**Hand-over after the visit to the laboratory supplier**

The customer sells consumables to teaching, clinical and research labs. They want a disposable, non-sterile tip for hand-held 200 µL air pipettes. Staff change tips after every sample, hundreds of times a day. It is a cheap product, and they expect 100 million a year.

**What it must do**
- Hold 1 to 200 µL, with at least 5 mm of air between a full charge and the pipette. The user must see the liquid, and labs know this size by its pale yellow colour.
- Reach the floor of a 1.5 ml tube, 38 mm deep, while the part that fingers touch stays above the tube.
- Be no longer than 65 mm, so that the rack box closes.
- Neither leak nor rock on the pipette when its point touches a vessel.

**What it must fit**
- Pipette nose: 4.75 mm across at its end, widening by 0.07 mm per mm, seated 7 mm deep. The standard socket line is 5.2 mm at the mouth, narrowing by 0.07 mm per mm for 10 mm.
- Ejector: a sleeve close round the nose. It waits 0.5 to 2 mm above the tip and travels 4 mm.
- Rack plate: 8 x 12 holes of 5.8 mm at 9 mm pitch. The tip hangs in the hole and is picked up there by the pipette.

**Forces**
- An ordinary push of about 30 N should seat it. Heavy-handed users reach 50 N, which must neither split it nor drive it through the rack.
- Ejecting should take no more than 25 N, because thumbs tire.

**Surroundings**
Water, buffers, ethanol and bleach. Some users autoclave tips in the rack, 15 minutes at 121 °C. Nothing that touches the sample may carry glue, coating or a rough scar.

**The maker**
A plastics moulder with a clean room. One press is free, for about 6,000 hours a year. Nobody may handle single tips.

## Design

**What the brief really loads**

The tip does three jobs: it seals on a taper, hangs in a hole and carries liquid. The heaviest load is not the liquid but the user's hand. 50 N goes in through the pipette nose and out through whatever rests on the rack plate. The second load is the stretch of the socket round the nose. The third is the ejector pushing on the rim.

At 100 million a year, a second piece would have to be made and fitted 100 million times. The tip is therefore one piece, held on by friction alone.

**How long, and how much room**

I choose 58 mm overall: a collar 16.2 mm long, which fingers and the pipette use, and 41.8 mm of cone below it. That clears the 38 mm tube by 3.8 mm. A 50 mm tip with the same collar would leave 33.8 mm and put the collar inside the tube.

The cone is one straight taper of 0.1 mm per mm on the diameter, from 5.2 mm at its root to 1.14 mm where the end bevel begins. Below the seated nose the passage holds about 368 µL. A 200 µL charge stands about 40 mm high and leaves nearly 11 mm of air.

**Gripping a nose without a fight**

The obvious socket is a plain taper on the standard line. Seated at 7 mm, the nose is 0.04 mm larger than that line everywhere. Taken as a thick ring of 0.8 mm wall, polypropylene then presses at about 2.8 MPa over some 100 mm², or 280 N all round. With friction of 0.2 and a 2° half angle (tangent 0.035), seating takes 280 x 0.235, about 65 N. That is more than the heavy-handed user gives.

So the wall stands back 0.05 mm a side from the standard line, and the nose bears on two round beads, each 1 mm wide:
- The sealing bead is 4.5 mm down, with its crest on the standard line. It takes the full 0.04 mm.
- The guide bead is 2 mm down and 0.04 mm high. It takes 0.02 mm.

The wall between them clears the nose by 0.03 mm a side. One bead would seal, but the tip could pivot on it; the second, 2.5 mm away, resists rocking.

I estimate 115 N of squeeze from both beads together, still to be tested. Seating then takes 115 x 0.235 = 27 N, and ejecting 115 x (0.2 - 0.035) = 19 N. The nose runs freely for 6.4 mm and tightens only in the last 0.6 mm, so the ejector has to move the tip just 0.6 mm to free it.

A chamfer 0.5 mm deep opens the mouth to 5.6 mm and catches a nose that comes down off centre. Outside it, a flat ring from 5.6 to 6.5 mm takes the ejector.

**Hanging in a 5.8 mm hole**

The cone's root passes the hole with 0.6 mm to spare. Something wider must stop it. A solid round shoulder of 6.4 mm would make the wall there about 1 mm thick, against 0.5 mm, and the thickest wall sets the cooling time.

Eight ribs do the work with less plastic. Their square ends are the shoulder. Ribs of constant 0.25 mm height would end at 5.8 mm, the size of the hole, and hold nothing. They therefore grow from 0.25 mm high at the rim to 0.55 mm at the shoulder, while their crests narrow from 7.4 to 6.4 mm. Centred in the hole, the eight ends bear on about 2.1 mm²: 13 MPa at 27 N and 24 MPa at 50 N.

**A point that lets go of the drop**

The orifice is 0.4 mm. A water surface in it can carry 4 x 0.072 / 0.0004 = 720 Pa, about 7 mbar, while the full column weighs 4 mbar. A 0.8 mm hole would carry only 360 Pa, less than the column, and leave the rest to the shut air above.

Over the last 1.1 mm a steeper bevel brings the outside down to 0.8 mm. The end face is only 0.2 mm wide, so a drop has little to cling to, yet the wall can still fill.

**Material**

Medical polypropylene stands the listed liquids and 121 °C, and thin walls of it are translucent enough to show the liquid. Polystyrene softens at about 100 °C. Polycarbonate survives the heat, but it is about 1.6 times as stiff and would raise the seating force to some 43 N.

**One tool, and what it asks of the shape**

Injection moulding with 32 cavities at 5 seconds gives 23,000 tips an hour, so the year takes about 4,300 hours. With 24 cavities it would take nearly 5,800 and leave hardly any reserve.

- **Flow.** The gate is at the top of one rib, where the wall is thick, on the outside and far from the sample. The wall is about 0.8 mm near the rim, 0.45 mm at the cone's root, 0.33 mm at the bevel and 0.2 mm at the end.
- **Core.** The polished core pin is long and thin, and would bend under the melt. A small pilot on its point seats in a bush at the tip's end and keeps it central. Air leaves round the pilot.
- **Collar.** A low hoop, 0.15 mm high, runs round between the ribs 7 mm down. It would lock the collar in a one-piece cavity, so four splits form the collar and draw off sideways. They part on rib crests. Rib flanks lean 18° and have 0.2 mm root radii.
- **Cone.** A one-piece cavity leaves no lengthwise seam.
- **Beads.** They are grooves in the core. Each bead must stretch over at most 0.033 mm a side, which it can do once the splits and cavity have left.

**From press to pipette**

Nothing is bought. The splits open, the cavity leaves, and a stripper ring pushes the tip off the core by its flat rim. Cameras reject bent tips, flash and blocked orifices. Tips drop into racks or bags, which are sealed without sterilising. The user does the only assembly.

**Check against the brief**

- **200 µL with 5 mm of air:** met, nearly 11 mm. The smallest charge, 1 µL, is held too: it fills the lowest 4 mm and weighs 0.4 mbar, against the 7 mbar that the orifice carries.
- **Reach of 38 mm:** met, 41.8 mm below the collar.
- **Length up to 65 mm:** met, 58 mm.
- **Rack holes and pitch:** the pitch is met; the hold off centre is to be tested. When the 5.3 mm wall at the shoulder lies against one side of the hole, the far rib end overlaps the edge by only 0.05 mm, which moulding scatter could use up. The rib ends, 6.4 mm across in the model, must therefore be made wider before release. Upright neighbours, 7.44 mm over the rib corners, stay at least 1 mm apart.
- **Seating with 30 N:** missed at the worst. The estimate is 27 N, still to be tested, but 39 N if friction is 0.3. A lighter push stops the nose a little short. The changes to collar and beads listed under ejecting have to cure this as well.
- **50 N push:** to be tested. I expect the nose to go nearly 7.4 mm deep, which stretches the sealing bead 1.34%, or about 19 MPa at a modulus of 1,400 MPa. A tip lying against one side of its hole loads the ribs unevenly.
- **Ejecting with 25 N:** missed at the worst. It is 19 N from the 7 mm seat, but 30 N at friction 0.3 and 35 N after a 50 N push, or 40 N with both. Before release a ledge in the bore must stop the nose at 7 mm, so that a heavy push wedges it no tighter, and the collar must be thinned and its beads raised until the loosest bore still seals and sits steady, while the tightest, at friction 0.3, needs no more than 30 N to seat and 25 N to eject. The model doesn't have these changes yet: it still has the thick collar and the low beads, and no ledge. With the present beads a bore 0.05 mm too wide would lose all 0.04 mm of press at that ledge, so the seal has to be tested at the limits of the bore's size.
- **Ejector travel:** met. With the largest gap, 2 mm of travel remain for the 0.6 mm needed.
- **Leaks and rocking:** to be tested.
- **Liquids and autoclave:** the material suits; shape after 121 °C is to be tested.
- **Visible liquid, pale yellow:** met by tinted, translucent plastic.
- **Clean sample surfaces:** met for glue, coating and gate, which is near the rim, outside. Flash at the orifice is possible, and the cameras must catch it.
- **100 million on one press:** to be tested; it rests on the 5-second cycle.
- **Cheap product:** not costed; tool, plastic and press hours have yet to be priced.

The main weakness is the collar. It keeps the cone's taper, which leaves 0.75 mm of wall at the seal. A thinner wall would ease the thumb and cut the 0.35 g of plastic, which comes to 35 tonnes a year. I chose the thick wall for a collar and cone on one taper that feed the thin point from a thick end, so the thinner collar must also be tried for filling.

There is also no hard stop: a bore 0.05 mm off size moves the seat by 0.05 / 0.07 = 0.7 mm, which is more than the ejector's smallest gap of 0.5 mm. A wide bore could thus bring the rim up against the ejector, and the missing ledge must prevent that. And a nose of only 3° included angle would widen 0.13 mm between the beads, where the bore widens 0.195 mm. It would bear on the sealing bead alone and be less steady.

design.py (build123d, millimetres) builds the pieces and their assembly, and ends with product, the parts list, where each made piece names the folder of its shop programs. Its other words: bodies: what moves as one, the first standing still; order: each copy with the way it comes from, and how far; stands: false if it is held, hung or bolted down; yearly: how many are made in a year; spec: the ratings, loads, sizes and flows of such a product.

FILE: design.py
"""Disposable 200 µL pipette tip: one polypropylene moulding."""

from math import cos, radians, sin, tan

from build123d import *


# Outside; depths run from the rim toward the point
LENGTH = 58.0
TAPER = 0.1  # on the diameter, a mm
COLLAR_D = 6.9  # between the ribs, where they begin
COLLAR_L = 16.2
LIP_L = 0.3  # plain rim above the ribs, on which the ejector pushes
LIP_R = 0.2
STEP = 0.05  # from the collar's wall down to the cone
STEP_L = 0.15
BEVEL_L = 1.1
END_D = 0.8  # blunt enough for the end wall to fill

# Ribs; their ends are the shoulder that rests on a rack's "tip hole 200"
RIBS = 8
RIBS_D = 7.4
SHOULDER_D = 6.4
RIB_W = 0.75
RIB_FLANK = 18  # degrees; with the taper it gives the flanks their draft
RIB_DEEP = 0.7  # from its crest into the wall
RIB_ROOT_R = 0.2

# Socket "tip 200", for the pipette's "tip cone 200"
SOCKET_D = 5.2
SOCKET_TAPER = 0.07
SOCKET_L = 10.0
SEATED = 7.0  # depth of the cone's end
PRESS = 0.04  # of the seated cone in the standard taper, on the diameter
LEAD_L = 0.5
LEAD_W = 0.15

# The socket's wall stands back from the standard taper, so that the cone bears on two beads only
RELIEF = 0.05  # a side
RELIEF_L = 8.6  # here the wall steps in to the standard taper
SEAL_AT = 4.5  # sealing bead: its crest lies on the standard taper and takes the full press
GUIDE_AT = 2.0  # guide bead: it keeps the tip from rocking
GUIDE_H = 0.04  # for half the press
BEAD_W = 1.0

# Hoop, outside between the ribs
HOOP_AT = 7.0
HOOP_W = 0.9
HOOP_H = 0.15

# Liquid bore
ROOT_WALL = 0.45
POINT_WALL = 0.33  # where the bevel begins
ORIFICE_D = 0.4

LEAN = 25
UP = (Align.CENTER, Align.CENTER, Align.MIN)


def collar_r(depth):
    return (COLLAR_D - TAPER * (depth - LIP_L)) / 2


def cone_r(depth):
    return collar_r(depth) - STEP


def socket_r(depth):
    return (SOCKET_D - SOCKET_TAPER * depth) / 2


def relief_r(depth):
    return socket_r(depth) + RELIEF


def ring(radius, depth, width, height):
    """Three points of a round bead on a tapered wall."""
    near, far = depth - width / 2, depth + width / 2
    return (radius(near), near), (radius(depth) + height, depth), (radius(far), far)


def rib():
    run = Vector((SHOULDER_D - RIBS_D) / 2, 0, COLLAR_L - LIP_L)
    foot = RIB_W + 2 * RIB_DEEP * tan(radians(RIB_FLANK))
    with BuildPart() as part:
        with BuildSketch(Plane.XY.offset(LIP_L)):
            with Locations((RIBS_D / 2, 0)):
                Trapezoid(foot, RIB_DEEP, 90 - RIB_FLANK, rotation=-90, align=(Align.CENTER, Align.MAX))
        extrude(amount=run.length, dir=run.normalized())
    return part.part


def collar():
    with BuildPart() as part:
        with Locations((0, 0, LIP_L)):
            Cone(collar_r(LIP_L), collar_r(COLLAR_L), COLLAR_L - LIP_L, rotation=(0, 0, 180 / RIBS), align=UP)
        with PolarLocations(0, RIBS):
            add(rib())
        fillet(part.edges().filter_by(GeomType.HYPERBOLA), RIB_ROOT_R)
    return part.part


def body():
    """The outside, still solid."""
    bevel_at = LENGTH - BEVEL_L
    with BuildPart() as part:
        # Lip
        Cylinder(COLLAR_D / 2, LIP_L, rotation=(0, 0, 180 / RIBS), align=UP)
        fillet(part.edges().sort_by(Axis.Z)[0], LIP_R)
        add(collar())
        # Hoop
        with BuildSketch(Plane.XZ):
            with BuildLine():
                near, crest, far = ring(collar_r, HOOP_AT, HOOP_W, HOOP_H)
                ThreePointArc(near, crest, far)
                Polyline(far, (0, far[1]), (0, near[1]), near)
            make_face()
        revolve(axis=Axis.Z)
        # Cone, blended into the shoulder and bevelled at the point
        with BuildSketch(Plane.XZ):
            Polygon((0, COLLAR_L), (collar_r(COLLAR_L), COLLAR_L), (cone_r(COLLAR_L + STEP_L), COLLAR_L + STEP_L),
                    (cone_r(bevel_at), bevel_at), (END_D / 2, LENGTH), (0, LENGTH), align=None)
        revolve(axis=Axis.Z)
    return part.part


def bore():
    """The open passage from mouth to orifice."""
    bevel_at = LENGTH - BEVEL_L
    step_to = RELIEF_L + STEP_L
    guide = ring(relief_r, GUIDE_AT, BEAD_W, -GUIDE_H)
    seal = ring(relief_r, SEAL_AT, BEAD_W, -RELIEF)
    with BuildPart() as part:
        with BuildSketch(Plane.XZ):
            with BuildLine():
                Polyline((0, 0), (relief_r(0) + LEAD_W, 0), (relief_r(LEAD_L), LEAD_L), guide[0])
                ThreePointArc(*guide)
                Line(guide[2], seal[0])
                ThreePointArc(*seal)
                Polyline(seal[2], (relief_r(RELIEF_L), RELIEF_L), (socket_r(step_to), step_to),
                         (socket_r(SOCKET_L), SOCKET_L), (cone_r(COLLAR_L) - ROOT_WALL, COLLAR_L),
                         (cone_r(bevel_at) - POINT_WALL, bevel_at), (ORIFICE_D / 2, LENGTH), (0, LENGTH), (0, 0))
            make_face()
        revolve(axis=Axis.Z)
    return part.part


def make_tip():
    with BuildPart() as tip:
        add(body())
        add(bore(), mode=Mode.SUBTRACT)
    return tip.part


POSE = Location((0, 0, LENGTH * sin(radians(LEAN)) + END_D / 2 * cos(radians(LEAN))), (0, 90 + LEAN, 0))


def on_tip(depth, radius=0):
    return list((POSE * Pos(0, -radius, depth)).position)


if __name__ == "__main__":
    assembly = Compound(children=[
        POSE * make_tip(),  # Tip-1
    ])

ALONG = list(POSE.z_axis.direction)
RIM_R = (collar_r(LIP_L) + relief_r(0)) / 2
ON_RIB = on_tip(HOOP_AT, (RIBS_D + (SHOULDER_D - RIBS_D) * (HOOP_AT - LIP_L) / (COLLAR_L - LIP_L)) / 2)
GRIP = "friction of the stretched collar's two beads on the pipette's cone"
# Depths at which the cone meets each bead; the forces hold for a friction of 0.2
ON_SEAL = round(SEATED - PRESS / SOCKET_TAPER, 2)
ON_GUIDE = round(ON_SEAL + 2 * (RELIEF - GUIDE_H) / SOCKET_TAPER, 2)

product = {
    "name": "Disposable 200 µL pipette tip",
    "yearly": 100_000_000,
    "pieces": {"Tip": {"folder": "tip", "material": "PP medical", "finish": "clear #dfe0bc plastic"}},
    "bodies": {"tip": ["Tip-1"]},
    "order": [{"put": ["Tip-1"]}],
    "stands": False,
    "spec": {
        "mates": [["Tip-1", "tip 200"]],
        "wetted": ["Tip-1"],
        "meets": ["water", "ethanol", "bleach", "autoclave"],
        "range_c": [4, 121],
        "grams": 0.35,
        "loads": [{"on": "Tip-1", "newtons": 50, "way": ALONG, "at": on_tip(0, RIM_R)}],
        "flows": [{"of": "water", "bar": 0.05, "in": on_tip(LENGTH - BEVEL_L / 2), "out": on_tip(LEAD_L), "bore": ORIFICE_D}],
        "acts": [
            {"act": "tip on", "mate": "tip cone 200", "from": 0, "to": SEATED, "grip": "Tip-1", "at": ON_RIB,
             "by": [GRIP], "curve": [[0, 0], [ON_SEAL, 0], [ON_GUIDE, 9], [SEATED, 27]], "source": "worked"},
            {"act": "lift", "mate": "tip rack", "from": 0, "to": LENGTH - COLLAR_L, "grip": "Tip-1", "at": ON_RIB,
             "by": ["weight"], "curve": [[0, 0.0035], [LENGTH - COLLAR_L, 0.0035]], "source": "worked"},
            {"act": "tip eject", "mate": "tip cone 200", "from": SEATED, "to": 0, "grip": "Tip-1", "at": on_tip(0, RIM_R),
             "by": [GRIP], "curve": [[SEATED, 19], [ON_GUIDE, 6], [ON_SEAL, 0], [0, 0]], "source": "worked"},
        ],
    },
}
